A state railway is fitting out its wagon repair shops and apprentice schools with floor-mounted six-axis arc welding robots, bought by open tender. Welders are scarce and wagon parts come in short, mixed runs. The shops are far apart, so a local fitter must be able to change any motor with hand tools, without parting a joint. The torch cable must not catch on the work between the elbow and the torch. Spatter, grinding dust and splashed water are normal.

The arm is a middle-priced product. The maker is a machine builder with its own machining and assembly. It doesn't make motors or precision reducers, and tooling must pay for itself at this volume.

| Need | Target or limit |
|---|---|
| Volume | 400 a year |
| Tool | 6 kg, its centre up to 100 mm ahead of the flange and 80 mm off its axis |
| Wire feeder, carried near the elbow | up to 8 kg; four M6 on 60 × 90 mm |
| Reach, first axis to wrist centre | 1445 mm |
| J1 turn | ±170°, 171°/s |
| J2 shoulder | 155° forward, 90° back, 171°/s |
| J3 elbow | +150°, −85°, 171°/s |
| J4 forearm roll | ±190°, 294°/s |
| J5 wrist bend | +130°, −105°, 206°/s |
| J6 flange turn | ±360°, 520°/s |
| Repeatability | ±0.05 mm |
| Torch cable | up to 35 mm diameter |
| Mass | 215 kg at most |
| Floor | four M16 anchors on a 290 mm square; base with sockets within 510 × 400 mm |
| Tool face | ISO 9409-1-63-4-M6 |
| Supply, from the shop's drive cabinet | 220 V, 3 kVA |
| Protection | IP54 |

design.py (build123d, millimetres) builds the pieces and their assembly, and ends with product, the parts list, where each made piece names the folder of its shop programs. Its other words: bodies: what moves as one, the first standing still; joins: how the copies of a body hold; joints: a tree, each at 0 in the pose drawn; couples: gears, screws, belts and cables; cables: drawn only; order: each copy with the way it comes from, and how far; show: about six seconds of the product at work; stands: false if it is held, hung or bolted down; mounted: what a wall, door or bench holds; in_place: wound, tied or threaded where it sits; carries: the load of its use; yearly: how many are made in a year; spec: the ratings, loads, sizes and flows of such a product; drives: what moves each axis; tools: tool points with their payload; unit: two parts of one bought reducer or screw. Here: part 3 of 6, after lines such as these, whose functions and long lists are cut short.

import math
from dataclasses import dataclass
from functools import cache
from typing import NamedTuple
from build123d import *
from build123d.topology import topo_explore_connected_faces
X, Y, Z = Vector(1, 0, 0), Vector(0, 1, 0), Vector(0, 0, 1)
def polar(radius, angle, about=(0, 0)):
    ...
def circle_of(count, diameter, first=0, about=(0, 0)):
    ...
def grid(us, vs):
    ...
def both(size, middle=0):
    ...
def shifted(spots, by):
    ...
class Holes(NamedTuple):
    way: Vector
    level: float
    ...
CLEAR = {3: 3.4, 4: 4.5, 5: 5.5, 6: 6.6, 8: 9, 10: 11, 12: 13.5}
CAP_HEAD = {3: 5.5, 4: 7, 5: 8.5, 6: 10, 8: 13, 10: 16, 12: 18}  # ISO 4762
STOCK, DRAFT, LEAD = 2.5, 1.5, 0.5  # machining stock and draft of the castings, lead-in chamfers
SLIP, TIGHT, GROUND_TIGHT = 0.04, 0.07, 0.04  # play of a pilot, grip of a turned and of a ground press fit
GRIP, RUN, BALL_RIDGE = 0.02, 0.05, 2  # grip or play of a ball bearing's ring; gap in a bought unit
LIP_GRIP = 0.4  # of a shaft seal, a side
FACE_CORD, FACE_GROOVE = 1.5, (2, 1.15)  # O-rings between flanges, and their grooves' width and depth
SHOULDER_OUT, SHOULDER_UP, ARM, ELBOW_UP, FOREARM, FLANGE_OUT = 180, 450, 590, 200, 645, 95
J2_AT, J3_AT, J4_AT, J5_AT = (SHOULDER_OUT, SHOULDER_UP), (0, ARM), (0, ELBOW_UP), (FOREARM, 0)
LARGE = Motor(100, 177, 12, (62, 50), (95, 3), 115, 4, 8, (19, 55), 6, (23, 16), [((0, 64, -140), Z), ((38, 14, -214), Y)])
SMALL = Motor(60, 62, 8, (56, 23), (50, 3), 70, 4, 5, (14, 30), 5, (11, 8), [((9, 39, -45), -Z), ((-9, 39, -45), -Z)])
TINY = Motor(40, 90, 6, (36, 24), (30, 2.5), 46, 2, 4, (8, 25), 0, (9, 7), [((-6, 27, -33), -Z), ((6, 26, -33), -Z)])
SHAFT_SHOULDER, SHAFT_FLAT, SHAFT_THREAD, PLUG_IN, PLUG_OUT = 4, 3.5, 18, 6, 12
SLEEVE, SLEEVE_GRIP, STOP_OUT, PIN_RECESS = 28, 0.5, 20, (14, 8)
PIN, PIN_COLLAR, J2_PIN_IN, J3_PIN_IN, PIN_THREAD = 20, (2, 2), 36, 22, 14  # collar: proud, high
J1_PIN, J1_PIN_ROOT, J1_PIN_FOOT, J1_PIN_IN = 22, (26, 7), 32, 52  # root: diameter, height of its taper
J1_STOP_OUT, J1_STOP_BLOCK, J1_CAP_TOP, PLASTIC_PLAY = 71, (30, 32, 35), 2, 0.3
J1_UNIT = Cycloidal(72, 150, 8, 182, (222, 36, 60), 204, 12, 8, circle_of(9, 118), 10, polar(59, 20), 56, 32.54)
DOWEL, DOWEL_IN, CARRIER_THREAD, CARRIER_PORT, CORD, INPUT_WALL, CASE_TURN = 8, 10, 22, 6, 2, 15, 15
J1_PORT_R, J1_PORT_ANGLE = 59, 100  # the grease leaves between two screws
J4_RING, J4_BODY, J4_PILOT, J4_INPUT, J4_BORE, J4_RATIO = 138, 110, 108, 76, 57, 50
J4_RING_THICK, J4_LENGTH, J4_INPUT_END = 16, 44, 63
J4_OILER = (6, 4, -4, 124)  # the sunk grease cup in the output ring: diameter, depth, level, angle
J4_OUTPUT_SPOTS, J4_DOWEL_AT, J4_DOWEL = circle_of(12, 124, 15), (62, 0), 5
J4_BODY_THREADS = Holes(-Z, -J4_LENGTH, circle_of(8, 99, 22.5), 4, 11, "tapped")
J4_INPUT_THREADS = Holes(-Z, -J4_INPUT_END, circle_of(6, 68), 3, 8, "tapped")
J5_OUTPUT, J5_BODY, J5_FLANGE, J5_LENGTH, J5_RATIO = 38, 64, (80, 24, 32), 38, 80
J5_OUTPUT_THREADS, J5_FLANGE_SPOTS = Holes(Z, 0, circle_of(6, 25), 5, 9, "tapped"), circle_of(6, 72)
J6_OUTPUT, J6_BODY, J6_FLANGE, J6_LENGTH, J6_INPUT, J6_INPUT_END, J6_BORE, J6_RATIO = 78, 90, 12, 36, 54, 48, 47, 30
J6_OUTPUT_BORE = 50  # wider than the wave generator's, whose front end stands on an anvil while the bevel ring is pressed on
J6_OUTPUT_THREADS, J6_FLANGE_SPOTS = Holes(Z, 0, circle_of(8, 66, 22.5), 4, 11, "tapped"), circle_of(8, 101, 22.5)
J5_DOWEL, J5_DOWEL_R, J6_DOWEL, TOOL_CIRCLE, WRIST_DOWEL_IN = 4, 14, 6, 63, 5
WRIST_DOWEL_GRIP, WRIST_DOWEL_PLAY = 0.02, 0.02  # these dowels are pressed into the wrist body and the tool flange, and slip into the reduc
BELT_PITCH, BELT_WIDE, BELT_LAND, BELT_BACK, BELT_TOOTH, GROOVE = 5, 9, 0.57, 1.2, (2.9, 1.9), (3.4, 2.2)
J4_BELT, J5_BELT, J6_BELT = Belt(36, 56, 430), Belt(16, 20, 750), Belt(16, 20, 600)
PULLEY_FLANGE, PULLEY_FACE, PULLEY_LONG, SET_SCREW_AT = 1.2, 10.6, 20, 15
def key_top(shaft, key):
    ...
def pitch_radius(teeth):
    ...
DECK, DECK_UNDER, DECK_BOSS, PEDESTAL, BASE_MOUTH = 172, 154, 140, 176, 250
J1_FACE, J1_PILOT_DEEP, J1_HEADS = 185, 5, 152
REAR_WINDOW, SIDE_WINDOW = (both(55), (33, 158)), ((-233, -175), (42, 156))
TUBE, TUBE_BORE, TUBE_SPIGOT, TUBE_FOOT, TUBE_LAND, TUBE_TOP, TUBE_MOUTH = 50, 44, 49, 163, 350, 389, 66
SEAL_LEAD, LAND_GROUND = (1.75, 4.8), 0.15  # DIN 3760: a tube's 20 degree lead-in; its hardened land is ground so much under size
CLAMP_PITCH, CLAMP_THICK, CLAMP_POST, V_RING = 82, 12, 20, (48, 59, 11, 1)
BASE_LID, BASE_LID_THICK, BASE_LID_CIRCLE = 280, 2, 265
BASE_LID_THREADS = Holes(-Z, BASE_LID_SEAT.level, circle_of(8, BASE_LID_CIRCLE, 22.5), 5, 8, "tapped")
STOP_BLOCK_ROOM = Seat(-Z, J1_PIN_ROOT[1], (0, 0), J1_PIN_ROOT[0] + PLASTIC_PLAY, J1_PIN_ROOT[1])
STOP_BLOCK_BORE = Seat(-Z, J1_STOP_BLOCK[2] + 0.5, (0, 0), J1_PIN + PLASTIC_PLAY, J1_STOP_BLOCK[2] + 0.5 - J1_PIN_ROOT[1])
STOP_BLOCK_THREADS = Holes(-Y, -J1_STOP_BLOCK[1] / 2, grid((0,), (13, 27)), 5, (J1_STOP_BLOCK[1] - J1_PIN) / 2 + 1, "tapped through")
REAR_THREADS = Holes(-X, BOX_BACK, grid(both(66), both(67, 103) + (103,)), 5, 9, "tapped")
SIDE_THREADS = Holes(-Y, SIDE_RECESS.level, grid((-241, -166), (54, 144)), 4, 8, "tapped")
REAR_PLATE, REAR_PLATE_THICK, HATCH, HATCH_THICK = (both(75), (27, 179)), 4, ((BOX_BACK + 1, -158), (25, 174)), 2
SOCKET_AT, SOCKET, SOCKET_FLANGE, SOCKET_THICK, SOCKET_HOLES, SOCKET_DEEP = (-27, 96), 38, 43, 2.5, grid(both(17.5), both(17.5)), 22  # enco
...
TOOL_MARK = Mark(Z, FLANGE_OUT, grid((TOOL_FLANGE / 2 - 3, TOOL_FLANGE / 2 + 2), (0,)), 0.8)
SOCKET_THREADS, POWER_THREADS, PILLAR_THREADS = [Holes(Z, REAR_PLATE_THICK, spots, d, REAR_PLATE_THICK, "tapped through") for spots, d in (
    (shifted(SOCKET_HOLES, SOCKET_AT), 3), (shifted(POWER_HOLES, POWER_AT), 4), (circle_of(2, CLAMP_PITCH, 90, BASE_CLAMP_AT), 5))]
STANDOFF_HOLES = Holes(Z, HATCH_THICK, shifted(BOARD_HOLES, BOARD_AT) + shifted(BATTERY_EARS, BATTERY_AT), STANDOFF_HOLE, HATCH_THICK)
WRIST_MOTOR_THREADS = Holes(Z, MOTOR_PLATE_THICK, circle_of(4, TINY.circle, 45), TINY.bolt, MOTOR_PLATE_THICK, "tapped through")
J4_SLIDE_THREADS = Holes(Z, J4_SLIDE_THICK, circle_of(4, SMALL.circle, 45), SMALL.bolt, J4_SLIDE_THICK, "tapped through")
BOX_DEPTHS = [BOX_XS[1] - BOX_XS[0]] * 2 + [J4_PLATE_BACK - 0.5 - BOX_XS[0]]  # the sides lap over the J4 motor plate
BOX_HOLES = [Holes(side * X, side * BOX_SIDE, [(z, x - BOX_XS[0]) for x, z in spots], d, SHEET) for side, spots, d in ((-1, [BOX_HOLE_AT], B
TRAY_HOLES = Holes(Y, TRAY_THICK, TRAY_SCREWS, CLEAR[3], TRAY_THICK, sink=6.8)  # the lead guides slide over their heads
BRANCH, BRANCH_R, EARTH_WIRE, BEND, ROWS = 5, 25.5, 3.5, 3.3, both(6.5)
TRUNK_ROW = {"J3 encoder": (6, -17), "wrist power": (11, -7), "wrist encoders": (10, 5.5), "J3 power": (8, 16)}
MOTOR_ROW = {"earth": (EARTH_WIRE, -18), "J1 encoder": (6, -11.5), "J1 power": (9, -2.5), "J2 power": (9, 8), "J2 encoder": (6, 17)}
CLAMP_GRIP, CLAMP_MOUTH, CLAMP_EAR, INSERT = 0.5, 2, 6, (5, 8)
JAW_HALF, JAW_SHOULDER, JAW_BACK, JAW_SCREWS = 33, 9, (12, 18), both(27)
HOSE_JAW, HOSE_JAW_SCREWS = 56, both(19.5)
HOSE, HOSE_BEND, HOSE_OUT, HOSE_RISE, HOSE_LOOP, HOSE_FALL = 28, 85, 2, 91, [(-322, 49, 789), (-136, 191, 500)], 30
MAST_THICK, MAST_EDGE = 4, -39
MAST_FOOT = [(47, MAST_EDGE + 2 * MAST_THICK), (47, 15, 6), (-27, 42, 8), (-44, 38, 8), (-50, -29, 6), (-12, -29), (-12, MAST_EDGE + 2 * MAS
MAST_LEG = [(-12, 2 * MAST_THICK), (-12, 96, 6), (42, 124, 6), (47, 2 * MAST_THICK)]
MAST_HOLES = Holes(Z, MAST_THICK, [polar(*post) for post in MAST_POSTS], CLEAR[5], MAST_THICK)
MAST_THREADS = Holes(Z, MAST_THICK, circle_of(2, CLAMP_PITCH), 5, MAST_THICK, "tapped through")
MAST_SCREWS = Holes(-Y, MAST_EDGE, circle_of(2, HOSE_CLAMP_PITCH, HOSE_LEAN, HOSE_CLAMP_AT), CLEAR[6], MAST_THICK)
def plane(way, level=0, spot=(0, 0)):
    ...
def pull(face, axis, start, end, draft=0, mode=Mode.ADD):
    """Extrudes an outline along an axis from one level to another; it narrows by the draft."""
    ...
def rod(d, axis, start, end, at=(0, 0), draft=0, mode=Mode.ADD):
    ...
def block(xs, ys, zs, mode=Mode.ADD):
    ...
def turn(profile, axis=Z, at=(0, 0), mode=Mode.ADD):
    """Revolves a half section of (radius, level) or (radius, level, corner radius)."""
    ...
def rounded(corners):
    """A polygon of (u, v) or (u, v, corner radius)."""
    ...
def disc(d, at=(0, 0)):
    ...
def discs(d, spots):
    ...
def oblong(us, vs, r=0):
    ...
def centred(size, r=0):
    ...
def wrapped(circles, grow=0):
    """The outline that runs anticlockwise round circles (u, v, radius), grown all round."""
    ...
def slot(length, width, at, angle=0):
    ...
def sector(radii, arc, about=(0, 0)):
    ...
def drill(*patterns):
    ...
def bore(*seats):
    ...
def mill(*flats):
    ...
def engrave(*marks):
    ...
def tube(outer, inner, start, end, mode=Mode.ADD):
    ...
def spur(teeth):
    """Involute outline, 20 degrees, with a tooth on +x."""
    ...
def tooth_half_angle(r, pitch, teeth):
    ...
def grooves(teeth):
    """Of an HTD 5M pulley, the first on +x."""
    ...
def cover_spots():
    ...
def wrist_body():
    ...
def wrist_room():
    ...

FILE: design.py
def make_wrist_body():
    with BuildPart() as wrist:
        add(wrist_body())
        add(wrist_room(), mode=Mode.SUBTRACT)
        bore(NOSE_FACE, NOSE_PILOT, NOSE_GROOVE, NOSE_ROOM, NOSE_SEAL_SEAT, *CHEEK_FACES, J5_PILOT, BEVEL_BORE, BEVEL_GROOVE, ACCESS_BORE, *J5_HEADS)
        drill(NOSE_THREADS, *NOSE_GREASE, *NOSE_GREASE_WAYS, *WRIST_PAD_THREADS, J5_SCREWS, WRIST_DOWEL, TRUNNION_THREADS)
        engrave(WRIST_MARK)
    return wrist.part


# Turned and milled pieces: half sections of (radius, level), turned about z

def sleeve(outer, inner, start, end, spigot=0, spigot_at=(), land=None):
    """A tube with broken ends. Its spigot, between those levels, stops on its seat's floor.
    land: the other end slides into a lip seal by a long lead-in, and is ground as far as this level."""
    r, i, s = outer / 2, inner / 2, spigot / 2

    def tip(level, way):
        if level in spigot_at:
            step = spigot_at[way > 0]
            return [(s - LEAD, level), (s, level + way * LEAD), (s, step), (r, step)]
        if land is None:
            return [(r - LEAD, level), (r, level + way * LEAD)]
        ground = r - LAND_GROUND / 2
        return [(r - SEAL_LEAD[0], level), (ground, level + way * SEAL_LEAD[1]), (ground, land), (r, land)]
    return [(i, start + LEAD), (i + LEAD, start), *tip(start, 1), *tip(end, -1)[::-1], (i + LEAD, end), (i, end - LEAD)]


CABLE_TUBE_SECTION = sleeve(TUBE, TUBE_BORE, TUBE_FOOT, TUBE_TOP, TUBE_SPIGOT + TIGHT, (TUBE_FOOT, J1_FACE), TUBE_LAND)
GUIDE_PIPE_SECTION = sleeve(PIPE, PIPE_BORE, *PIPE_XS, PIPE_SPIGOT - SLIP, (BULKHEAD[0] - 1, PIPE_XS[1]))
WRIST_TUBE_SECTION = sleeve(WRIST_TUBE, WRIST_TUBE_BORE, *WRIST_TUBE_XS, PIPE_SPIGOT + TIGHT, (J6_FACE - TOOL_SPIGOT[1] - 1, WRIST_TUBE_XS[1]), WRIST_TUBE_LAND)
SPACER_SECTION = [(r, z) for r, z in zip((6.1, 7.75, 7.75, 6.1), (0, 0, *[SHAFT_BEARINGS_AT[1] - SHAFT_BEARINGS_AT[0] - SHAFT_BEARING[2]] * 2))]


def turned(section, *holes):
    with BuildPart() as piece:
        turn(section)
        drill(*holes)
    return piece.part


def make_cable_tube():
    return turned(CABLE_TUBE_SECTION)


def make_guide_pipe():
    return turned(GUIDE_PIPE_SECTION, PIPE_SPOT, LEAD_DRUM_SPOT)


def make_wrist_tube():
    return turned(WRIST_TUBE_SECTION)


def make_bearing_spacer():
    return turned(SPACER_SECTION)


def pin_section(seated):
    """The face that it stands in lies on z = 0."""
    r, collar, under, (recess, deep) = (PIN - SLIP) / 2, PIN / 2 + PIN_COLLAR[0], STOP_OUT - PIN_COLLAR[1], PIN_RECESS
    inside = [(recess / 2, STOP_OUT), (recess / 2, STOP_OUT - deep), (CLEAR[8] / 2, STOP_OUT - deep), (CLEAR[8] / 2, -seated)]
    return [(r - LEAD, -seated), (r, LEAD - seated), (r, under), (collar, under), (collar, STOP_OUT - LEAD), (collar - LEAD, STOP_OUT), *inside]


def make_stop_pin():
    return turned(pin_section(J2_PIN_IN))


def make_j3_stop_pin():
    return turned(pin_section(J3_PIN_IN))


def j1_pin_section():
    foot, r, (root, taper) = (J1_PIN_FOOT - SLIP) / 2, J1_PIN / 2, J1_PIN_ROOT
    return [(0, -J1_PIN_IN), (foot - LEAD, -J1_PIN_IN), (foot, LEAD - J1_PIN_IN), (foot, 0), (root / 2, 0), (r, taper), (r, J1_STOP_OUT - 1), (r - 1, J1_STOP_OUT), (0, J1_STOP_OUT)]


def make_j1_stop_pin():
    return turned(j1_pin_section())


def make_j1_stop_block():
    with BuildPart() as stop:
        pull(centred(J1_STOP_BLOCK), Z, 0, J1_STOP_BLOCK[2])
        bore(STOP_BLOCK_ROOM, STOP_BLOCK_BORE)
        drill(STOP_BLOCK_THREADS)
    return stop.part


def washer_section(size, screw):
    """Thick enough to bridge a gear's bore under the screw's full force."""
    r, thick, hole = size[0] / 2, size[1], CLEAR[screw] / 2
    return [(hole, 0), (r, 0), (r, thick - LEAD), (r - LEAD, thick), (hole, thick)]


def make_pinion_washer():
    return turned(washer_section(PINION_WASHER, 6))


def make_bevel_washer():
    return turned(washer_section(BEVEL_WASHER, 5))


def wheel_section():
    tip, hub, recess = GEAR_MODULE * (WHEEL_TEETH + 2) / 2, (WHEEL_BEARING[0] + GRIP) / 2, SUN_TOP - WHEEL_FOOT
    shoulder = WHEEL_HIGH - WHEEL_BEARING[2]
    return [(SUN_BORE / 2, recess), (SUN / 2, recess), (SUN / 2, LEAD), (SUN / 2 + LEAD, 0), (tip, 0), (tip, WHEEL_WIDE), (hub + 3, WHEEL_WIDE), (hub + 3, shoulder), (hub, shoulder),
            (hub, WHEEL_HIGH - LEAD), (hub - LEAD, WHEEL_HIGH), (SUN_BORE / 2, WHEEL_HIGH)]


def pinion_section():
    tip, bore_r = GEAR_MODULE * (PINION_TEETH + 2) / 2, LARGE.shaft[0] / 2
    return [(bore_r, 0), (tip, 0), (tip, PINION_WIDE), (PINION_SHANK / 2, PINION_WIDE), (PINION_SHANK / 2, PINION_HIGH - LEAD), (PINION_SHANK / 2 - LEAD, PINION_HIGH),
            (bore_r + LEAD, PINION_HIGH), (bore_r, PINION_HIGH - LEAD)]

def hob(teeth, wide):
    extrude(Face(Wire.make_circle(GEAR_MODULE * teeth)) - spur(teeth), wide, Z, mode=Mode.SUBTRACT)


def keyway(shaft, key, levels):
    block((0, key_top(shaft, key) + 0.4), both(key / 2), levels, Mode.SUBTRACT)


def make_j1_wheel():
    with BuildPart() as wheel:
        turn(wheel_section())
        drill(WHEEL_SCREWS)
        hob(WHEEL_TEETH, WHEEL_WIDE)
    return wheel.part


def make_j1_pinion():
    with BuildPart() as pinion:
        turn(pinion_section())
        keyway(LARGE.shaft[0], LARGE.key, (0, PINION_HIGH))
        hob(PINION_TEETH, PINION_WIDE)
    return pinion.part


def j4_pulley_section():
    outer, seat = pitch_radius(J4_BELT.large) - BELT_LAND, J4_PULLEY_SCREWS.depth
    return [(J4_PULLEY_BORE / 2, 0), (outer, 0), (outer, J4_PULLEY_TEETH), (outer + PULLEY_RIM, J4_PULLEY_TEETH), (outer + PULLEY_RIM, J4_PULLEY_WIDE), (J4_INPUT / 2 + LEAD, J4_PULLEY_WIDE), (J4_INPUT / 2, J4_PULLEY_WIDE - LEAD), (J4_INPUT / 2, seat), (J4_PULLEY_BORE / 2, seat)]


def make_j4_pulley():
    with BuildPart() as pulley:
        turn(j4_pulley_section())
        extrude(grooves(J4_BELT.large), J4_PULLEY_TEETH, Z, mode=Mode.SUBTRACT)
        drill(J4_PULLEY_SCREWS)
    return pulley.part


def trunnion_section():
    """Levels from the wrist centre."""
    face, spigot, seat, journal, seal = WRIST_SIDES[1], (TRUNNION_SPIGOT - SLIP) / 2, (SHAFT_BEARING[1] - GRIP / 2) / 2, (FORK_BEARING[0] + GRIP) / 2, SHAFT_SEAL[1] / 2
    (first, second), end, seal_floor = SHAFT_BEARINGS_AT, FORK_BEARING_AT + FORK_BEARING[2] + 1, TRUNNION_END - SHAFT_SEAL[2] - 0.5
    outside = [(spigot - LEAD, first), (spigot, first + LEAD), (spigot, face), (TRUNNION / 2, face), (TRUNNION / 2, face + TRUNNION_THICK), (journal + 2, face + TRUNNION_THICK),
               (journal + 2, FORK_BEARING_AT), (journal, FORK_BEARING_AT), (journal, end), (journal - 1, end + 2), (journal - 1, TRUNNION_END)]
    inside = [(seal + LEAD, TRUNNION_END), (seal, TRUNNION_END - LEAD), (seal, seal_floor), (seat, seal_floor), (seat, second), (seat - 2, second),
              (seat - 2, first + SHAFT_BEARING[2]), (seat, first + SHAFT_BEARING[2]), (seat, first + LEAD), (seat + LEAD, first)]
    return outside + inside


def make_trunnion():
    return turned(trunnion_section(), TRUNNION_SCREWS)


def fork_cap_section():
    spigot, seat, shoulder, top = (CAP_SPIGOT - SLIP) / 2, (FORK_BEARING[1] + GRIP) / 2, FORK_BEARING_AT + FORK_BEARING[2] + FORK_SPRING[2], CAP_SEAT + CAP_THICK
    return [(seat, FORK_BEARING_AT - 1 + LEAD), (seat + LEAD, FORK_BEARING_AT - 1), (spigot - LEAD, FORK_BEARING_AT - 1), (spigot, FORK_BEARING_AT - 1 + LEAD), (spigot, CAP_SEAT), (CAP / 2, CAP_SEAT),
            (CAP / 2, top), (FORK_SPRING[1] / 2 + 1, top), (FORK_SPRING[1] / 2 + 1, shoulder), (seat, shoulder)]  # the outer ring slides


def make_fork_cap():
    return turned(fork_cap_section(), CAP_SCREWS)


def bevel_shaft_section():
    (start, end), r, collar, tail = SHAFT_XS, SHAFT_BEARING[0] / 2, SHAFT_SEAL[0] / 2, (SHAFT_END - SLIP / 2) / 2
    shoulder = SHAFT_BEARINGS_AT[1] + SHAFT_BEARING[2]
    return [(0, start), (r - LEAD, start), (r, start + LEAD), (r, shoulder), (collar, shoulder), (collar, PULLEY_FROM - 1), (collar - 1, PULLEY_FROM), (tail, PULLEY_FROM), (tail, end - LEAD), (tail - LEAD, end), (0, end)]


def make_bevel_shaft():
    with BuildPart() as shaft:
        turn(bevel_shaft_section())
        drill(SHAFT_END_THREAD)
        mill(SHAFT_KEY_SEAT, SHAFT_SET_FLAT)
    return shaft.part


def tool_flange_section():
    r, spigot, foot, seat, pilot = TOOL_FLANGE / 2, (TOOL_SPIGOT[0] - SLIP) / 2, J6_FACE - TOOL_SPIGOT[1], PIPE_SPIGOT / 2, TOOL_PILOT / 2
    return [(seat, foot + LEAD), (seat + LEAD, foot), (spigot - LEAD, foot), (spigot, foot + LEAD), (spigot, J6_FACE), (r, J6_FACE), (r, FLANGE_OUT - LEAD), (r - LEAD, FLANGE_OUT), (pilot + LEAD, FLANGE_OUT),
            (pilot, FLANGE_OUT - LEAD), (pilot, WRIST_TUBE_XS[1]), (seat, WRIST_TUBE_XS[1])]


def make_tool_flange():
    with BuildPart() as flange:
        turn(tool_flange_section())
        drill(TOOL_SCREWS, TOOL_THREADS, J6_DOWEL_SEAT, TOOL_DOWEL)
        engrave(TOOL_MARK)
    return flange.part


def make_feeder_shelf():
    """In the elbow's frame."""
    with BuildPart() as shelf:
        block(SHELF_XS, both(SHELF_SIDE), (SHELF_TOP - SHELF_THICK, SHELF_TOP))
        bore(*SHELF_HEADS)
        drill(SHELF_SCREWS, SHELF_THREADS)
    return shelf.part


# Printed pieces. A cable clamp lies on z = 0, and its cables run along z

def cable_grooves(row, v=0):
    """row: diameters and places. Each groove has a bell mouth at both ends."""
    for d, u in row:
        r = (d - CLAMP_GRIP) / 2
        turn([(0, 0), (r + LEAD, 0), (r, CLAMP_MOUTH), (r, CLAMP_THICK - CLAMP_MOUTH), (r + LEAD, CLAMP_THICK), (0, CLAMP_THICK)], Z, (u, v), Mode.SUBTRACT)


def cross_holes(d, start, end, us=JAW_SCREWS):
    for u in us:
        rod(d, Y, start, end, (u, CLAMP_THICK / 2), mode=Mode.SUBTRACT)


def clamp_jaw(row, side, hole):
    """Its split face lies on y = 0."""
    (back, deep), slope = JAW_BACK, JAW_BACK[1] - JAW_SHOULDER
    right = [(JAW_HALF, 0, 0), (JAW_HALF, JAW_SHOULDER, 1), (back + slope, JAW_SHOULDER, 2), (back, deep, 4)]
    with BuildPart() as jaw:
        pull(rounded([(u, side * v, r) for u, v, r in right] + [(-u, side * v, r) for u, v, r in right[::-1]]), Z, 0, CLAMP_THICK)
        cable_grooves(row.values())
        cross_holes(hole, 0, side * JAW_SHOULDER)
    return jaw.part


def make_trunk_jaw():
    return clamp_jaw(TRUNK_ROW, -1, CLEAR[4])


def make_motor_jaw():
    return clamp_jaw(MOTOR_ROW, 1, INSERT[0])


def make_j1_cable_clamp():
    """The bar between the two rows."""
    with BuildPart() as bar:
        pull(oblong(both(CLAMP_PITCH / 2 + CLAMP_EAR), ROWS, CLAMP_EAR), Z, 0, CLAMP_THICK)
        for row, v in zip((TRUNK_ROW, MOTOR_ROW), ROWS):
            cable_grooves(row.values(), v)
        cross_holes(CLEAR[4], *ROWS)
        drill(Holes(Z, CLAMP_THICK, circle_of(2, CLAMP_PITCH), CLEAR[5], CLAMP_THICK))
    return bar.part


def make_arm_cable_clamp():
    u, v = [size + CLAMP_EAR + 1 for size in ARM_CLAMP_SPOTS[1]]
    right = [(JAW_HALF, ROWS[0], 0), (JAW_HALF, ROWS[1], 4), (u, v, CLAMP_EAR)]
    with BuildPart() as clamp:
        pull(rounded(right + [(-u, v, r) for u, v, r in right[::-1]]), Z, 0, CLAMP_THICK)
        cable_grooves(TRUNK_ROW.values(), ROWS[0])
        cross_holes(INSERT[0], ROWS[0], ROWS[0] + JAW_SHOULDER)
        drill(Holes(Z, CLAMP_THICK, ARM_CLAMP_SPOTS, CLEAR[5], CLAMP_THICK))
    return clamp.part


def make_elbow_cable_clamp():
    """It stands on the J3 motor's pad; its split face lies on y = 0."""
    (x, z), pad = ELBOW_CLAMP_THREADS.spots[1], J3_MOTOR_FACE - ELBOW_CLAMP_AT[1]
    middle = x - ELBOW_CLAMP_AT[0], CLAMP_THICK / 2
    with BuildPart() as clamp:
        pull(slot(2 * (z + CLAMP_EAR), 2 * CLAMP_EAR - 1, middle, 90), X, pad, pad + ELBOW_CLAMP_FOOT)
        block((pad, JAW_HALF), (0, ELBOW_CLAMP_DEEP), (0, CLAMP_THICK))
        cable_grooves(TRUNK_ROW.values())
        cross_holes(INSERT[0], 0, JAW_SHOULDER)
        drill(Holes(X, pad + ELBOW_CLAMP_FOOT, circle_of(2, 2 * z, 90, middle), CLEAR[5], ELBOW_CLAMP_FOOT))
    return clamp.part


def make_conduit_jaw():
    """Two of them, turned half round, close the arm's lower window."""
    ear, (screw, nut) = (0, ARM_CLAMP_PITCH / 2), HOSE_JAW_SCREWS
    with BuildPart() as jaw:
        pull(wrapped([(0, 0, HOSE_JAW / 2), (*ear, CLAMP_EAR + 1)]), Z, 0, CLAMP_THICK)
        block(both(HOSE_JAW), (0, -HOSE_JAW), (0, CLAMP_THICK), Mode.SUBTRACT)
        cable_grooves([(HOSE, 0)])
        cross_holes(CLEAR[4], 0, JAW_SHOULDER, [screw])
        cross_holes(CAP_HEAD[4] + 1, JAW_SHOULDER, HOSE_JAW, [screw])
        cross_holes(INSERT[0], 0, JAW_SHOULDER, [nut])
        drill(Holes(Z, CLAMP_THICK, [ear], CLEAR[5], CLAMP_THICK))
    return jaw.part


def make_lead_clamp():
    """It lies on its seat at z = 0, and a pair of leads runs along x at each side of the screw."""
    (long, thick), deep = LEAD_CLAMP, BRANCH - CLAMP_GRIP
    with BuildPart() as jaw:
        block(both(CLAMP_THICK / 2), both(long / 2), (0, thick))
        for y in both(LEAD_PAIRS):
            pull(oblong(both(BRANCH, y), both(deep), 2), X, *both(CLAMP_THICK), mode=Mode.SUBTRACT)
        rod(CLEAR[4], Z, 0, thick, mode=Mode.SUBTRACT)
    return jaw.part


# Moulded pieces, about z and with the levels of the elbow's x

def lead_seat(angle, distance, at):
    """The face that a lead clamp lies on; it leans with the draft."""
    return Rot(0, 0, angle) * plane(X, distance - (BRANCH - CLAMP_GRIP) / 2, at).location * Rot(MOULD_DRAFT, 0, 0)


def coned(radius, level, since=LEAD_LOOP_AT[0], way=-1):
    """A point of a drafted wall that has that radius at the level since."""
    return radius + way * (level - since) * math.tan(math.radians(MOULD_DRAFT)), level


def nut_channel(clamp, back, parting):
    """Two ribs and the seat between them, which hang from the parting."""
    angle, distance, (v, level) = clamp
    turned_by = Rot(0, 0, angle)
    face, tip, grown = distance - (BRANCH - CLAMP_GRIP) / 2, level - LEAD_CLAMP[0] / 2, coned(0, level, parting)[0]
    for rib in both((LEAD_NUT_WAY + MOULD_WALL) / 2, v):
        pull(turned_by * oblong((back, face - 1), both(MOULD_WALL / 2, rib)), Z, parting, tip, MOULD_DRAFT)
    pull(turned_by * oblong((face - LEAD_SEAT - grown, face + grown), both(LEAD_NUT_WAY / 2 + MOULD_WALL, v)), Z, parting, tip, MOULD_DRAFT)


def seat_hole(clamp):
    add(lead_seat(*clamp) * Solid.make_cylinder(CLEAR[4] / 2, LEAD_SEAT + 1, Plane(Z * 0.5, z_dir=-Z)), mode=Mode.SUBTRACT)


@cache
def lead_drum_pocket():
    """The leads dive into the drum through it."""
    with BuildPart() as pocket:
        pull(sector((LEAD_ROOM[0] - 2 * MOULD_WALL, LEAD_DRUM_RIM[0] + 2), LEAD_POCKET[0]), Z, LEAD_DRUM_XS[0], LEAD_POCKET[1], 3)
    return pocket.part


@cache
def lead_drum_blank():
    (start, end), (rim, rim_thick), parting, outer = LEAD_DRUM_XS, LEAD_DRUM_RIM, LEAD_DRUM_PARTING, LEAD_ROOM[0]
    inner, bore, pocket = outer - MOULD_WALL, (PIPE + PLASTIC_PLAY) / 2, lead_drum_pocket()
    rib = lambda angle, v: Rot(0, 0, angle) * oblong((bore + 0.5, inner + 1), both(MOULD_WALL / 2, v))
    ribs = [rib(angle, 0) for angle in LEAD_SPOKES] + [rib(DRUM_CLAMP[0], v) for v in both((LEAD_NUT_WAY + MOULD_WALL) / 2)]
    with BuildPart() as drum:
        turn([coned(inner, start, parting), (rim, start), (rim, start + rim_thick), coned(outer, start + rim_thick), coned(outer, end), coned(inner, end, parting, 1), (inner, parting)])
        add(pocket, mode=Mode.SUBTRACT)
        for level in LEAD_HUB_XS:
            for outline in [sector((bore, LEAD_HUB / 2), LEAD_HUB_ARC), *ribs]:  # the hub is open where the leads lie along the pipe
                pull(outline, Z, parting, level, MOULD_DRAFT)
        nut_channel(DRUM_CLAMP, bore + 0.5, parting)
        rod(LEAD_BOSS, Y, bore + 0.5, inner + 1, LEAD_DRUM_THREAD.spots[0])
    return drum.part


def make_lead_drum():
    blank = lead_drum_blank()
    with BuildPart() as drum:
        add(blank)
        drill(LEAD_DRUM_THREAD)
        seat_hole(DRUM_CLAMP)
    return drum.part


@cache
def lead_window():
    with BuildPart() as window:
        pull(sector((LEAD_ROOM[0] - 2, LEAD_ROOM[1] + 2 * LEAD_GUIDE_ROOT), LEAD_WINDOW[0]), Z, LEAD_GUIDE_XS[1], LEAD_WINDOW[1], 3)
    return window.part


@cache
def lead_guide_blank(side):
    """Half of the guide, parted at its lip. The far half has the leads' window and their clamp's seat."""
    (start, end), (lip, lip_thick), (wide, thick), inner, window = LEAD_GUIDE_XS, LEAD_GUIDE_LIP, LEAD_EAR, LEAD_ROOM[1], lead_window()
    outer, ears = coned(inner, end)[0] + LEAD_GUIDE_ROOT, [polar(side * LEAD_EARS[0], angle) for angle in LEAD_EARS[1]]
    with BuildPart() as guide:
        turn([coned(inner, start), coned(outer, start, end, 1), (outer, end), (lip, end), (lip, end - lip_thick), coned(inner, end - lip_thick)])
        pull(oblong((side * SEAM, side * BOX_SIDE), both(BOX_SIDE)), Z, end, start, MOULD_DRAFT, Mode.INTERSECT)
        for angle, at in zip(LEAD_EARS[1], ears):
            for level in (J4_PLATE_BACK, J4_PLATE_BACK - thick):
                pull(Rot(0, 0, angle + 90 - 90 * side) * rounded([(inner, -wide / 2, 0), (LEAD_EARS[0] + wide / 2, -wide / 2, 4), (LEAD_EARS[0] + wide / 2, wide / 2, 4), (inner, wide / 2, 0)]), Z, end, level)
        if side > 0:
            nut_channel(GUIDE_CLAMP, inner + 0.5, end)
            add(window, mode=Mode.SUBTRACT)
        drill(Holes(Z, J4_PLATE_BACK, ears, CLEAR[4], thick))
    return guide.part


def make_near_lead_guide():
    return lead_guide_blank(-1)


def make_far_lead_guide():
    blank = lead_guide_blank(1)
    with BuildPart() as guide:
        add(blank)
        seat_hole(GUIDE_CLAMP)
    return guide.part


# Flat and folded pieces

def j4_plate_blank():
    half, (foot, top), (tip, neck) = BOX_SIDE - SHEET, BOX_ZS, TONGUE_ZS
    right = [(TONGUE, tip, 8), (TONGUE, neck, 6), (TONGUE + 12, foot, 6), (half, foot, 2), (half, top, 2), (SHELF_SIDE, top, 2), (SHELF_SIDE, SHELF_TOP, 2)]
    return [rounded(right + [(-y, z, r) for y, z, r in right[::-1]]), *map(disc, J4_PLATE_HOLES, (J4_AT, J4_MOTOR_AT))]


def make_j4_plate():
    return flat_piece(j4_plate_blank(), J4_PLATE_THICK, *J4_PLATE_SCREWS, J4_PLATE_SLIDE, J4_PLATE_TRAY, J4_PLATE_GUIDES, *J4_PLATE_EDGES)


def j4_slide_blank():
    return [centred(J4_SLIDE, 6), disc(SMALL.pilot[0] + 0.2), *[slot(CLEAR[5] + 2 * SLOT_PLAY, CLEAR[5], at, 90) for at in J4_SLIDE_SLOTS]]


def make_j4_motor_slide():
    return flat_piece(j4_slide_blank(), J4_SLIDE_THICK, J4_SLIDE_THREADS)


def flat_piece(blank, thick, *holes):
    """blank: the outline, then its openings."""
    with BuildPart() as piece:
        extrude(blank[0].cut(*blank[1:]), thick, Z)
        drill(*holes)
    return piece.part


def motor_plate_blank():
    return [rounded(MOTOR_PLATE), disc(TINY.pilot[0] + 0.2), *[slot(CLEAR[4] + 2 * SLOT_PLAY, CLEAR[4], at) for at in MOTOR_PLATE_SLOTS]]


def connector_plate_blank():
    return [oblong(*REAR_PLATE, 6), *discs(CLEAR[5], REAR_THREADS.spots), disc(SOCKET + 0.5, SOCKET_AT), Pos(*POWER_AT) * centred(POWER_CUT, 2)]


def connector_gasket_blank():
    return [oblong(*REAR_PLATE, 6), *discs(CLEAR[5], REAR_THREADS.spots), oblong(*REAR_WINDOW, 10)]


def battery_hatch_blank():
    return [oblong(*HATCH, 9), *discs(CLEAR[4], SIDE_THREADS.spots)]


def hatch_gasket_blank():
    return [oblong(*HATCH, 9), *discs(CLEAR[4], SIDE_THREADS.spots), oblong(*SIDE_WINDOW, 10)]


def base_lid_blank():
    return [disc(BASE_LID), *discs(CLEAR[5], BASE_LID_THREADS.spots)]


def lid_gasket_blank():
    return [*base_lid_blank(), disc(BASE_MOUTH)]


def cover_gasket_blank():
    return [wrapped(SIDE_OUTLINE), *discs(CLEAR[4], cover_spots()), wrapped(SIDE_OUTLINE, -RIM_WALL - 0.5)]


def belt_gasket_blank():
    return [wrapped(BELT_WINDOW, grow) for grow in BELT_SEAL[::-1]]


def seal_strip(start, end):
    """Along three walls of the box, which slides over its edge: open at start, closed at end."""
    half, end = BOX_SIDE - SHEET + BOX_SEAL_GRIP, end + BOX_SEAL_GRIP
    right = [(half - BOX_SEAL, end - BOX_SEAL, 4), (half - BOX_SEAL, start, 0), (half, start, 0), (half, end, 1)]
    return right + [(-u, v, r) for u, v, r in right[::-1]]


def box_gasket_outline():
    """Stuck on the J4 motor plate."""
    return seal_strip(BOX_ZS[0], BOX_ZS[1] - SHEET)


def tray_gasket_outline():
    """Stuck on the tray, from the box gasket back."""
    return seal_strip(FOAM, J4_PLATE_BACK - BOX_XS[0] - SHEET)


def make_belt_gasket():
    return flat_piece(belt_gasket_blank(), FOAM)


def make_box_gasket():
    return flat_piece([rounded(box_gasket_outline())], FOAM)


def make_tray_gasket():
    return flat_piece([rounded(tray_gasket_outline())], FOAM)


def make_motor_plate():
    return flat_piece(motor_plate_blank(), MOTOR_PLATE_THICK, WRIST_MOTOR_THREADS)


def make_connector_plate():
    return flat_piece(connector_plate_blank(), REAR_PLATE_THICK, SOCKET_THREADS, POWER_THREADS, PILLAR_THREADS)


def make_connector_gasket():
    return flat_piece(connector_gasket_blank(), GASKET)


def make_battery_hatch():
    return flat_piece(battery_hatch_blank(), HATCH_THICK, STANDOFF_HOLES)


def make_hatch_gasket():
    return flat_piece(hatch_gasket_blank(), GASKET)


def make_base_lid():
    return flat_piece(base_lid_blank(), BASE_LID_THICK)


def make_lid_gasket():
    return flat_piece(lid_gasket_blank(), GASKET)


def make_cover_gasket():
    return flat_piece(cover_gasket_blank(), GASKET)


def make_battery_board():
    return flat_piece([oblong(*[both(side / 2) for side in BOARD], BOARD_R), *discs(3.2, BOARD_HOLES)], BOARD_THICK)


def hood(us, vs, depths):
    """A sheet on z = 0 with three walls folded up, and closed corners. depths: of its walls at -u, +u and +v."""
    bend, relief = BEND_R + SHEET, BEND_R + 2 * SHEET
    block((us[0] + bend, us[1] - bend), (vs[0], vs[1] - bend), (0, SHEET))
    sides, roof = (Y, (vs[0], vs[1] - bend), vs), (X, (us[0] + bend, us[1] - bend), (us[0] + SHEET + SEAM, us[1] - SHEET - SEAM))
    for (along, fold, wall), edge, inward, depth in zip((sides, sides, roof), (*us, vs[1]), (1, -1, -1), depths):
        at = lambda offset, z, r=0: (edge + inward * offset, z, r)
        pull(rounded([at(bend, 0), at(0, 0, bend), at(0, relief), at(SHEET, relief), at(SHEET, SHEET, BEND_R), at(bend, SHEET)]), along, *fold)
        pull(rounded([at(0, relief), at(0, depth), at(SHEET, depth), at(SHEET, relief)]), along, *wall)

def make_elbow_box():
    """Lies on its back wall: x across the elbow, y up, z forward."""
    with BuildPart() as box:
        hood(both(BOX_SIDE), BOX_ZS, BOX_DEPTHS)  # its corner seams are closed with sealant, which isn't drawn
        rod(BOX_GROMMET, Z, 0, SHEET, J4_AT, mode=Mode.SUBTRACT)
        drill(*BOX_HOLES)
    return box.part


def angle_piece(foot, leg, thick, openings, *holes):
    """A foot of (x, y) on z = 0, and a leg of (x, z) bent up from its -y edge at a radius of one thickness. Each outline begins and ends at the bend."""
    (end, start), edge = (foot[0][0], foot[-1][0]), foot[0][1] - 2 * thick
    with BuildPart() as piece:
        extrude(rounded(foot).cut(*openings), thick, Z)
        pull(sector((thick, 2 * thick), (180, 270), (edge + 2 * thick, 2 * thick)), X, start, end)
        pull(rounded(leg), Y, edge, edge + thick)
        drill(*holes)
    return piece.part


def mast_sheet():
    return MAST_FOOT, MAST_LEG, MAST_THICK, [disc(TUBE_BORE)]


def make_harness_mast():
    """The V-ring on the cable tube runs under its foot."""
    return angle_piece(*mast_sheet(), MAST_HOLES, MAST_THREADS, MAST_SCREWS)


def junction_threads(junction):
    return Holes(-Z, 0, grid(*[both(junction.pitch / 2)] * 2), 3, JUNCTION_FLANGE)


def tray_sheet():
    """The leg stands between the box gasket's ends."""
    half, leg, back, bend = BOX_SIDE - SHEET - TRAY_GAP, BOX_SIDE - BOX_SEAL - TRAY_GAP, J4_PLATE_BACK - BOX_XS[0] - SHEET - TRAY_GAP, 2 * TRAY_THICK
    right = [(leg, bend, 0), (leg, FOAM, 0), (half, FOAM, 0), (half, back, 2)]
    openings = [disc(j.d + 0.5, j.at) for j in JUNCTIONS] + [hole for j in JUNCTIONS for hole in discs(CLEAR[3], shifted(junction_threads(j).spots, j.at))] + [disc(CLINCH_NUT[2], TRAY_EARTH_AT)]
    return right + [(-u, v, r) for u, v, r in right[::-1]], [(-leg, bend), (-leg, TRAY_LEG, 3), (leg, TRAY_LEG, 3), (leg, bend)], TRAY_THICK, openings


def make_box_tray():
    return angle_piece(*tray_sheet(), TRAY_HOLES)


# Bought parts. A motor's flange face lies on z = 0 and its shaft points to +z.

def motor_zones(motor):
    """Radius of the room inside, of the shaft and of a bearing; levels of the stator and of the brake."""
    room, shaft = 0.4 * motor.side, motor.shaft[0] / 2 + 1
    return room, shaft, shaft + 0.1 * motor.side, (-0.6 * motor.length, -motor.flange - 4), (motor.flange - motor.length, -0.66 * motor.length)


def motor_bearing_levels(motor):
    return 1 - motor.flange, 1 - motor.length


def socket_places(motor):
    return [Plane(mouth, x_dir=X, z_dir=way).location for mouth, way in motor.sockets]


def plug_nose(d):
    rod(d, Z, -PLUG_IN, 0)
    block((0, d / 2 + 0.8), both(0.7), (-PLUG_IN, 0))  # key


@cache
def plug_room(d):
    with BuildPart(mode=Mode.PRIVATE) as nose:
        plug_nose(d)
    return nose.part


@cache
def make_motor_case(motor):
    room, shaft, bearing, _, _ = motor_zones(motor)
    (cap, cap_long), bolts, noses = motor.cap, circle_of(4, motor.circle, 45), [plug_room(d) for d in motor.plugs]
    with BuildPart() as case:
        pull(oblong(*[both(motor.side / 2)] * 2, 0.08 * motor.side), Z, 0, -motor.length)
        for at in bolts:  # room for the screws and their key
            rod(CAP_HEAD[motor.bolt] + 0.1 * motor.side, Z, -motor.flange, -motor.length, polar(motor.circle / 2 + 0.04 * motor.side, math.degrees(math.atan2(at[1], at[0]))), mode=Mode.SUBTRACT)
        turn([(0, -motor.length), (cap / 2, -motor.length), (cap / 2, -motor.length - cap_long, 3), (0, -motor.length - cap_long)])
        rod(motor.pilot[0] - SLIP, Z, 0, motor.pilot[1])
        for ((x, y, z), way), half in zip(motor.sockets, [d / 2 + 2 for d in motor.plugs]):
            block(both(half, x), (-14, y) if way.Y else (0, y + half), both(half, z) if way.Y else (z, z - 20 * way.Z))
        turn([(0, motor.pilot[1]), (shaft + 0.2, motor.pilot[1]), (shaft + 0.2, -1), (bearing, -1), (bearing, -motor.flange), (room, -motor.flange), (room, motor.flange - motor.length), (bearing, motor.flange - motor.length),
              (bearing, 1 - motor.length), (shaft + 0.2, 1 - motor.length), (shaft + 0.2, -motor.length - 2), (0.3 * cap, -motor.length - 2), (0.3 * cap, 3 - motor.length - cap_long), (0, 3 - motor.length - cap_long)], mode=Mode.SUBTRACT)
        add([place * nose for place, nose in zip(socket_places(motor), noses)], mode=Mode.SUBTRACT)
        drill(Holes(Z, 0, bolts, CLEAR[motor.bolt], motor.flange))
    return case.part


@cache
def ring(outer, inner, start, end):
    with BuildPart() as piece:
        tube(outer, inner, start, end)
    return piece.part


def make_stator(motor):
    room, _, _, levels, _ = motor_zones(motor)
    return ring(2 * room, 0.48 * motor.side + 1, *levels)


def make_brake(motor):
    room, shaft, _, _, levels = motor_zones(motor)
    return ring(2 * room, 2 * shaft + 0.4, *levels)


def make_encoder(motor):
    return ring(0.6 * motor.cap[0], motor.shaft[0] + 2.4, -motor.length - 0.6 * motor.cap[1], -motor.length - 2)


def make_motor_bearing(motor):
    _, shaft, bearing, _, _ = motor_zones(motor)
    return ring(2 * bearing, 2 * shaft + RUN, 0, motor.flange - 2)


def shaft_thread(motor):
    return Holes(Z, motor.shaft[1], [(0, 0)], 6, SHAFT_THREAD, "tapped")


@cache
def make_rotor(motor):
    _, shaft, _, (back, front), _ = motor_zones(motor)
    (d, long), magnets, tail = motor.shaft, 0.24 * motor.side, -motor.length - 0.5 * motor.cap[1]
    with BuildPart() as rotor:
        turn([(0, tail), (shaft, tail), (shaft, back), (magnets, back), (magnets, front), (shaft + 1.5, front), (shaft + 1.5, 1 - motor.flange - RUN), (shaft, 1 - motor.flange - RUN), (shaft, SHAFT_SHOULDER),
              ((d - SLIP / 2) / 2, SHAFT_SHOULDER), ((d - SLIP / 2) / 2, long - LEAD), (d / 2 - LEAD, long), (0, long)])
        if motor.key:
            pull(slot(0.7 * long, motor.key - SLIP / 2, (0, 0.6 * long), 90), X, d / 2 - 2, key_top(d, motor.key))
        else:
            block((SHAFT_FLAT, d), both(d), (0.3 * long, long), Mode.SUBTRACT)
        if d > SMALL.shaft[0]:
            drill(shaft_thread(motor))
    return rotor.part


@cache
def make_plug(d):
    with BuildPart() as plug:
        plug_nose(d)
        turn([(0, 0), (d / 2 + 1.5, 0), (d / 2 + 1.5, PLUG_OUT / 2), (d / 2, PLUG_OUT / 2 + 1), (d / 2 - 0.5, PLUG_OUT), (0, PLUG_OUT)])
    return plug.part


# A reducer's output face lies on z = 0 and looks to +z.

def cycloidal_zones(unit):
    """Radius of the output, inner and outer radius of the main bearings, their levels."""
    r = unit.output / 2
    return r, r - 5, r + 5, (-unit.nose - 18, -unit.nose - 8), (-unit.length + 1, -unit.length + 11)


def carrier_threads(unit):
    return Holes(Z, 0, unit.spots, unit.thread, CARRIER_THREAD, "tapped")


def case_grip(unit):
    return unit.flange[2] - unit.flange[1] - unit.bolt - 1


def cord_level(unit):
    return -unit.flange[2] - 5


def cord_root(unit):
    return unit.body - 1.6 * CORD


@cache
def make_cycloidal_case(unit):
    r, _, outer, front, rear = cycloidal_zones(unit)
    body, (flange, near, far), groove = (unit.body - SLIP) / 2, unit.flange, both(0.7 * CORD, cord_level(unit))
    with BuildPart() as case:
        turn([(outer, -unit.nose), (body, -unit.nose), (body, -near), (flange / 2, -near), (flange / 2, -far), (body, -far), (body, groove[1]), (cord_root(unit) / 2, groove[1]), (cord_root(unit) / 2, groove[0]), (body, groove[0]),
              (body, LEAD - unit.length), (body - LEAD, -unit.length), (outer, -unit.length), (outer, rear[1]), (r + 2, rear[1]), (r + 2, front[0]), (outer, front[0])])
        drill(Holes(Z, -near, circle_of(unit.bolts, unit.circle), CLEAR[unit.bolt], far - near, head=(CAP_HEAD[unit.bolt] + 1, unit.bolt + 1)))
    return case.part


def disc_levels(unit):
    _, _, _, front, rear = cycloidal_zones(unit)
    middle = (front[0] + rear[1]) / 2
    return (rear[1] + 1, middle - 0.5), (middle + 0.5, front[0] - 1)


@cache
def make_carrier(unit):
    r, inner, _, front, rear = cycloidal_zones(unit)
    seat, floor = SUN_BEARING[1] / 2, SUN_IN - unit.length  # of the bearing under J1's centre gear
    sun = [(seat, -unit.length), (seat, floor), (seat - 3, floor), (seat - 3, floor + 1), (unit.bore / 2, floor + 1)] if unit == J1_UNIT else [(unit.bore / 2, -unit.length)]
    with BuildPart() as carrier:
        turn([(unit.bore / 2, 0), (r - LEAD, 0), (r - SLIP / 2, -LEAD), (r - SLIP / 2, 1 - unit.nose), (r, -unit.nose), (r, front[1] + RUN), (inner, front[1] + RUN), (inner, rear[0] - RUN), (r, rear[0] - RUN), (r, -unit.length), *sun])
        drill(carrier_threads(unit), Holes(Z, 0, [unit.dowel], DOWEL, DOWEL_IN, "blind"))
        if unit == J1_UNIT:  # grease way, from the lowest place of the discs' room
            at, foot = polar(J1_PORT_R, -J1_PORT_ANGLE), front[0] - CARRIER_PORT / 2
            drill(Holes(Z, 0, [at], CARRIER_PORT + 2, CARRIER_PORT / 2 - foot, "blind"))
            rod(CARRIER_PORT, Y, at[1], -r, (at[0], foot), mode=Mode.SUBTRACT)
        else:  # grease way, opposite the dowel
            drill(Holes(Z, 0, [(0, -unit.dowel[1])], CARRIER_PORT, unit.length))
    return carrier.part


def make_main_bearing(unit):
    _, inner, outer, front, _ = cycloidal_zones(unit)
    return ring(2 * outer, 2 * inner + RUN, 0, front[1] - front[0])


def make_cycloid_disc(unit):
    r, inner, _, _, _ = cycloidal_zones(unit)
    low, high = disc_levels(unit)[0]
    return ring(2 * r + 3, 2 * inner, 0, high - low)


@cache
def make_seal(shaft, outer, wide):
    """Rotary shaft seal, DIN 3760: air side on z = 0. The shaft stretches its lip."""
    r, deep = shaft / 2, (outer - shaft) / 2
    with BuildPart() as seal:
        turn([(r + a * deep, b * wide) for a, b in ((0.3, 0), (0.9, 0), (1, 0.1), (1, 1), (0.75, 1), (0.75, 0.3), (0.45, 0.3), (0.45, 0.95), (0.25, 0.95), (-LIP_GRIP / deep, 0.72))])
    return seal.part


def output_seal_size(unit):
    return unit.output, round(2 * cycloidal_zones(unit)[2]), 7


def make_output_seal(unit):
    return make_seal(*output_seal_size(unit))


@cache
def make_cord(unit):
    with BuildPart() as cord:
        Torus((cord_root(unit) + CORD) / 2, CORD / 2)
    return cord.part


@cache
def make_face_cord(inside):
    with BuildPart() as cord:
        Torus((inside + FACE_CORD) / 2, FACE_CORD / 2)
    return cord.part


def make_v_ring():
    """It is stretched onto the tube, and its lip is bent back by the face on z = 0."""
    (r, lip), (wide, bent) = [d / 2 for d in V_RING[:2]], V_RING[2:]
    return turned([(r, -wide), (lip, -wide), (lip, -3), (r + 2.5, -3), (lip, bent - 1.5), (lip, bent), (lip - 1.5, bent), (r, -2.5)])


def make_sun_gear():
    shoulder = SUN_IN - J1_UNIT.length - SUN_BEARING[2]
    with BuildPart() as sun:
        turn(sleeve(SUN - SLIP, SUN_BORE, SUN_THREADS.level, shoulder - 1))
        tube(SUN_BEARING[0] + 5, SUN_BORE, shoulder - 2, shoulder)
        tube(SUN_BEARING[0], SUN_BORE, shoulder, shoulder + SUN_BEARING[2])
        drill(SUN_THREADS)
    return sun.part


@cache
def make_input_gear(unit, motor, reach):
    """In the motor's frame."""
    (d, long), seat = motor.shaft, motor.shaft[1] + 1 + INPUT_WALL
    with BuildPart() as gear:
        turn([(d / 2, SHAFT_SHOULDER), (unit.bore / 2 - 0.5, SHAFT_SHOULDER), (unit.bore / 2 - 0.5, reach - 13), (unit.bore / 2 - 1.5, reach - 12), (5.5, reach - 12), (5.5, seat), (CLEAR[6] / 2, seat), (CLEAR[6] / 2, long + 1), (d / 2, long + 1)])
        keyway(d, motor.key, (SHAFT_SHOULDER, long + 1))
    return gear.part


def race(radius, level, size, mode=Mode.ADD):
    turn([(radius - size, level), (radius, level - size), (radius + size, level), (radius, level + size)], mode=mode)


ROLLERS = {"J4": (J4_BODY / 2, -9, 3), "J5": (J5_OUTPUT / 2, -8, 2), "J6": (J6_OUTPUT / 2, -8, 2)}  # radius, level, half size


def make_rollers(axis):
    with BuildPart() as rollers:
        race(*ROLLERS[axis])
    return rollers.part


def wave_part(axis, section, *holes, play=0):
    with BuildPart() as part:
        turn(section)
        radius, level, size = ROLLERS[axis]
        race(radius, level, size + play, Mode.SUBTRACT)
        drill(*holes)
    return part.part


def make_j4_circular_spline():
    r = (J4_BODY - SLIP) / 2
    return wave_part("J4", [(45.8, -2.5), (r, -2.5), (r, LEAD - J4_LENGTH), (r - LEAD, -J4_LENGTH), (J4_INPUT / 2 + RUN, -J4_LENGTH), (J4_INPUT / 2 + RUN, 3 - J4_LENGTH), (45.8, 3 - J4_LENGTH)], J4_BODY_THREADS)


def make_j4_flexspline():
    bore_r, pilot, liner = J4_BORE / 2, (J4_PILOT - SLIP) / 2, J4_PULLEY_FOOT - J4_FACE
    section = [(bore_r, 3.5), (pilot - LEAD, 3.5), (pilot, 3), (pilot, 0), (J4_RING / 2, 0), (J4_RING / 2, -J4_RING_THICK), (J4_BODY / 2 + RUN, -J4_RING_THICK), (J4_BODY / 2 + RUN, -2), (45.5, -2), (45.5, -40),
               (44.5, -40), (44.5, -2), (bore_r + 1, -2), (bore_r + 1, liner), (bore_r, liner)]
    output = wave_part("J4", section, Holes(Z, 0, J4_OUTPUT_SPOTS, CLEAR[5], J4_RING_THICK), Holes(Z, 0, [J4_DOWEL_AT], J4_DOWEL, 7, "blind"), play=RUN)
    d, deep, level, angle = J4_OILER
    with BuildPart() as spline:
        add(output)
        add(Rot(0, 0, angle) * Solid.make_cylinder(d / 2, deep + 1, plane(X, J4_RING / 2 - deep, (0, level))), mode=Mode.SUBTRACT)
    return spline.part


def make_j4_wave_generator():
    r = (J4_INPUT - SLIP) / 2
    return turned([(J4_PULLEY_BORE / 2, -2.5), (r, -2.5), (r, -28), (44.4, -28), (44.4, 3 - J4_LENGTH + RUN), (r, 3 - J4_LENGTH + RUN), (r, -J4_INPUT_END), (J4_PULLEY_BORE / 2, -J4_INPUT_END)], J4_INPUT_THREADS)


def make_j5_circular_spline():
    r, (flange, near, far), shaft = (J5_BODY - SLIP) / 2, J5_FLANGE, SHAFT_END / 2 + 1 + RUN
    section = [(J5_OUTPUT / 2 + RUN, -3.5), (r - LEAD, -3.5), (r, -4), (r, -near), (flange / 2, -near), (flange / 2, -far), (28, -far), (28, -J5_LENGTH), (shaft, -J5_LENGTH), (shaft, -31), (22.3, -31), (22.3, -13), (J5_OUTPUT / 2 + RUN, -13)]
    return wave_part("J5", section, Holes(Z, -near, J5_FLANGE_SPOTS, CLEAR[4], far - near))


def make_j5_flexspline():
    r = (J5_OUTPUT - SLIP) / 2
    return wave_part("J5", [(0, 0), (r - LEAD, 0), (r, -LEAD), (r, -13.5), (22, -13.5), (22, -30), (21, -30), (21, -15), (0, -15)], J5_OUTPUT_THREADS,
                     Holes(Z, 0, [(0, J5_DOWEL_R)], J5_DOWEL + WRIST_DOWEL_PLAY, WRIST_DOWEL_IN + 1, "blind"), play=RUN)


def make_j5_wave_generator():
    r, seat, end = (SHAFT_END - SLIP / 2) / 2, -PULLEY_FROM - J5_FACE, -PULLEY_FROM - PULLEY_LONG - J5_FACE
    with BuildPart() as generator:
        turn([(0, -15.5), (r + 1, -15.5), (r + 1, -22), (20.9, -22), (20.9, -31 + RUN), (SHAFT_END / 2 + 1, -31 + RUN), (SHAFT_END / 2 + 1, seat), (r, seat), (r, end + LEAD), (r - LEAD, end), (0, end)])
        block((SHAFT_FLAT, SHAFT_END), both(SHAFT_END), (end, seat - SET_SCREW_AT + 4), Mode.SUBTRACT)
    return generator.part


def make_j6_circular_spline():
    r, shaft = (J6_BODY - SLIP) / 2, J6_INPUT / 2 + RUN
    section = [(J6_OUTPUT / 2 + RUN, -1), (WRIST_NOSE / 2, -1, 1), (WRIST_NOSE / 2, -J6_FLANGE), (r, -J6_FLANGE), (r, LEAD - J6_LENGTH), (r - LEAD, -J6_LENGTH), (shaft, -J6_LENGTH), (shaft, -30), (36.3, -30), (36.3, -15), (J6_OUTPUT / 2 + RUN, -15)]
    return wave_part("J6", section, Holes(Z, -1, J6_FLANGE_SPOTS, CLEAR[4], J6_FLANGE - 1, head=(7.5, 5)))


def make_j6_flexspline():
    recess = -TOOL_SPIGOT[1] - FACE_GROOVE[1]
    section = [(TOOL_SPIGOT[0] / 2, 0), (J6_OUTPUT / 2, 0), (J6_OUTPUT / 2, -14.5), (36, -14.5), (36, -29), (35, -29), (35, -14.5), (J6_OUTPUT_BORE / 2, -14.5), (J6_OUTPUT_BORE / 2, recess), (TOOL_SPIGOT[0] / 2, recess)]
    return wave_part("J6", section, J6_OUTPUT_THREADS, Holes(Z, 0, TOOL_DOWEL.spots, J6_DOWEL + WRIST_DOWEL_PLAY, WRIST_DOWEL_IN + 1, "blind"), play=RUN)


def make_j6_wave_generator():
    r = J6_INPUT / 2
    return turned([(J6_BORE / 2, -15), (r, -15), (r, -22), (34.9, -22), (34.9, -30 + RUN), (r, -30 + RUN), (r, LEAD - J6_INPUT_END), (r - LEAD, -J6_INPUT_END), (J6_BORE / 2, -J6_INPUT_END)])


def bevel_gear(teeth, mate, hub):
    """Straight bevel gear, its apex at the origin and a tooth on +x. hub: the half section from the toe round to the heel."""
    cone, heel = math.atan2(teeth, mate), BEVEL_MODULE * math.hypot(teeth, mate) / 2
    at = lambda along, high: tuple(along / heel * v for v in (heel * math.sin(cone) + high * math.cos(cone), heel * math.cos(cone) - high * math.sin(cone)))
    tip, root, pitch = BEVEL_MODULE, -1.25 * BEVEL_MODULE, heel * math.tan(cone)
    flank = [(at(heel, high), tooth_half_angle(pitch + high, pitch, 2 * pitch / BEVEL_MODULE) / math.cos(cone)) for high in (root, 0, tip)]
    outline = [polar(r / z, k * 360 / teeth + side * angle) for k in range(teeth) for side in (-1, 1) for (r, z), angle in flank[::-side]]
    toe_root, heel_root = at(heel - BEVEL_FACE, root - 0.3), at(heel, root - 0.3)
    with BuildPart() as gear:
        loft([Face(Wire.make_polygon([(u * z, v * z, z) for u, v in outline])) for z in (20, 45)], ruled=True)
        turn([at(heel - BEVEL_FACE, root - 1), at(heel - BEVEL_FACE, tip + 1), at(heel, tip + 1), at(heel, root - 1)], mode=Mode.INTERSECT)
        turn([toe_root, *hub(toe_root[1], heel_root[1]), heel_root])
    return gear.part


def make_bevel_pinion():
    r, seat = SHAFT_BEARING[0] / 2, SHAFT_XS[0] - 0.5
    with BuildPart() as pinion:
        add(bevel_gear(*BEVEL_TEETH, lambda toe, heel: [(18, toe), (15, seat), (r + SLIP / 4, seat), (r + SLIP / 4, BEVEL_BACK), (7.8, BEVEL_BACK), (7.8, BEVEL_BACK - 0.5), (14, BEVEL_BACK - 0.5), (16, heel + 3), (27, heel + 3)]))
        keyway(SHAFT_BEARING[0], SHAFT_KEY[0], (seat, BEVEL_BACK))
    return pinion.part


def make_bevel_ring():
    r, seat = (J6_INPUT - GROUND_TIGHT) / 2, J6_FACE - J6_INPUT_END
    return bevel_gear(*BEVEL_TEETH[::-1], lambda toe, heel: [(J6_BORE / 2, toe), (J6_BORE / 2, seat), (r, seat), (r, BEVEL_BACK), (32, BEVEL_BACK), (32, heel + 2)])


def set_screw_seat(teeth):
    """Radius of the shaft's flat or key, and of the pulley's hub."""
    return (key_top(SMALL.shaft[0], SMALL.key), 15) if teeth == J4_BELT.small else (SHAFT_FLAT, 9)
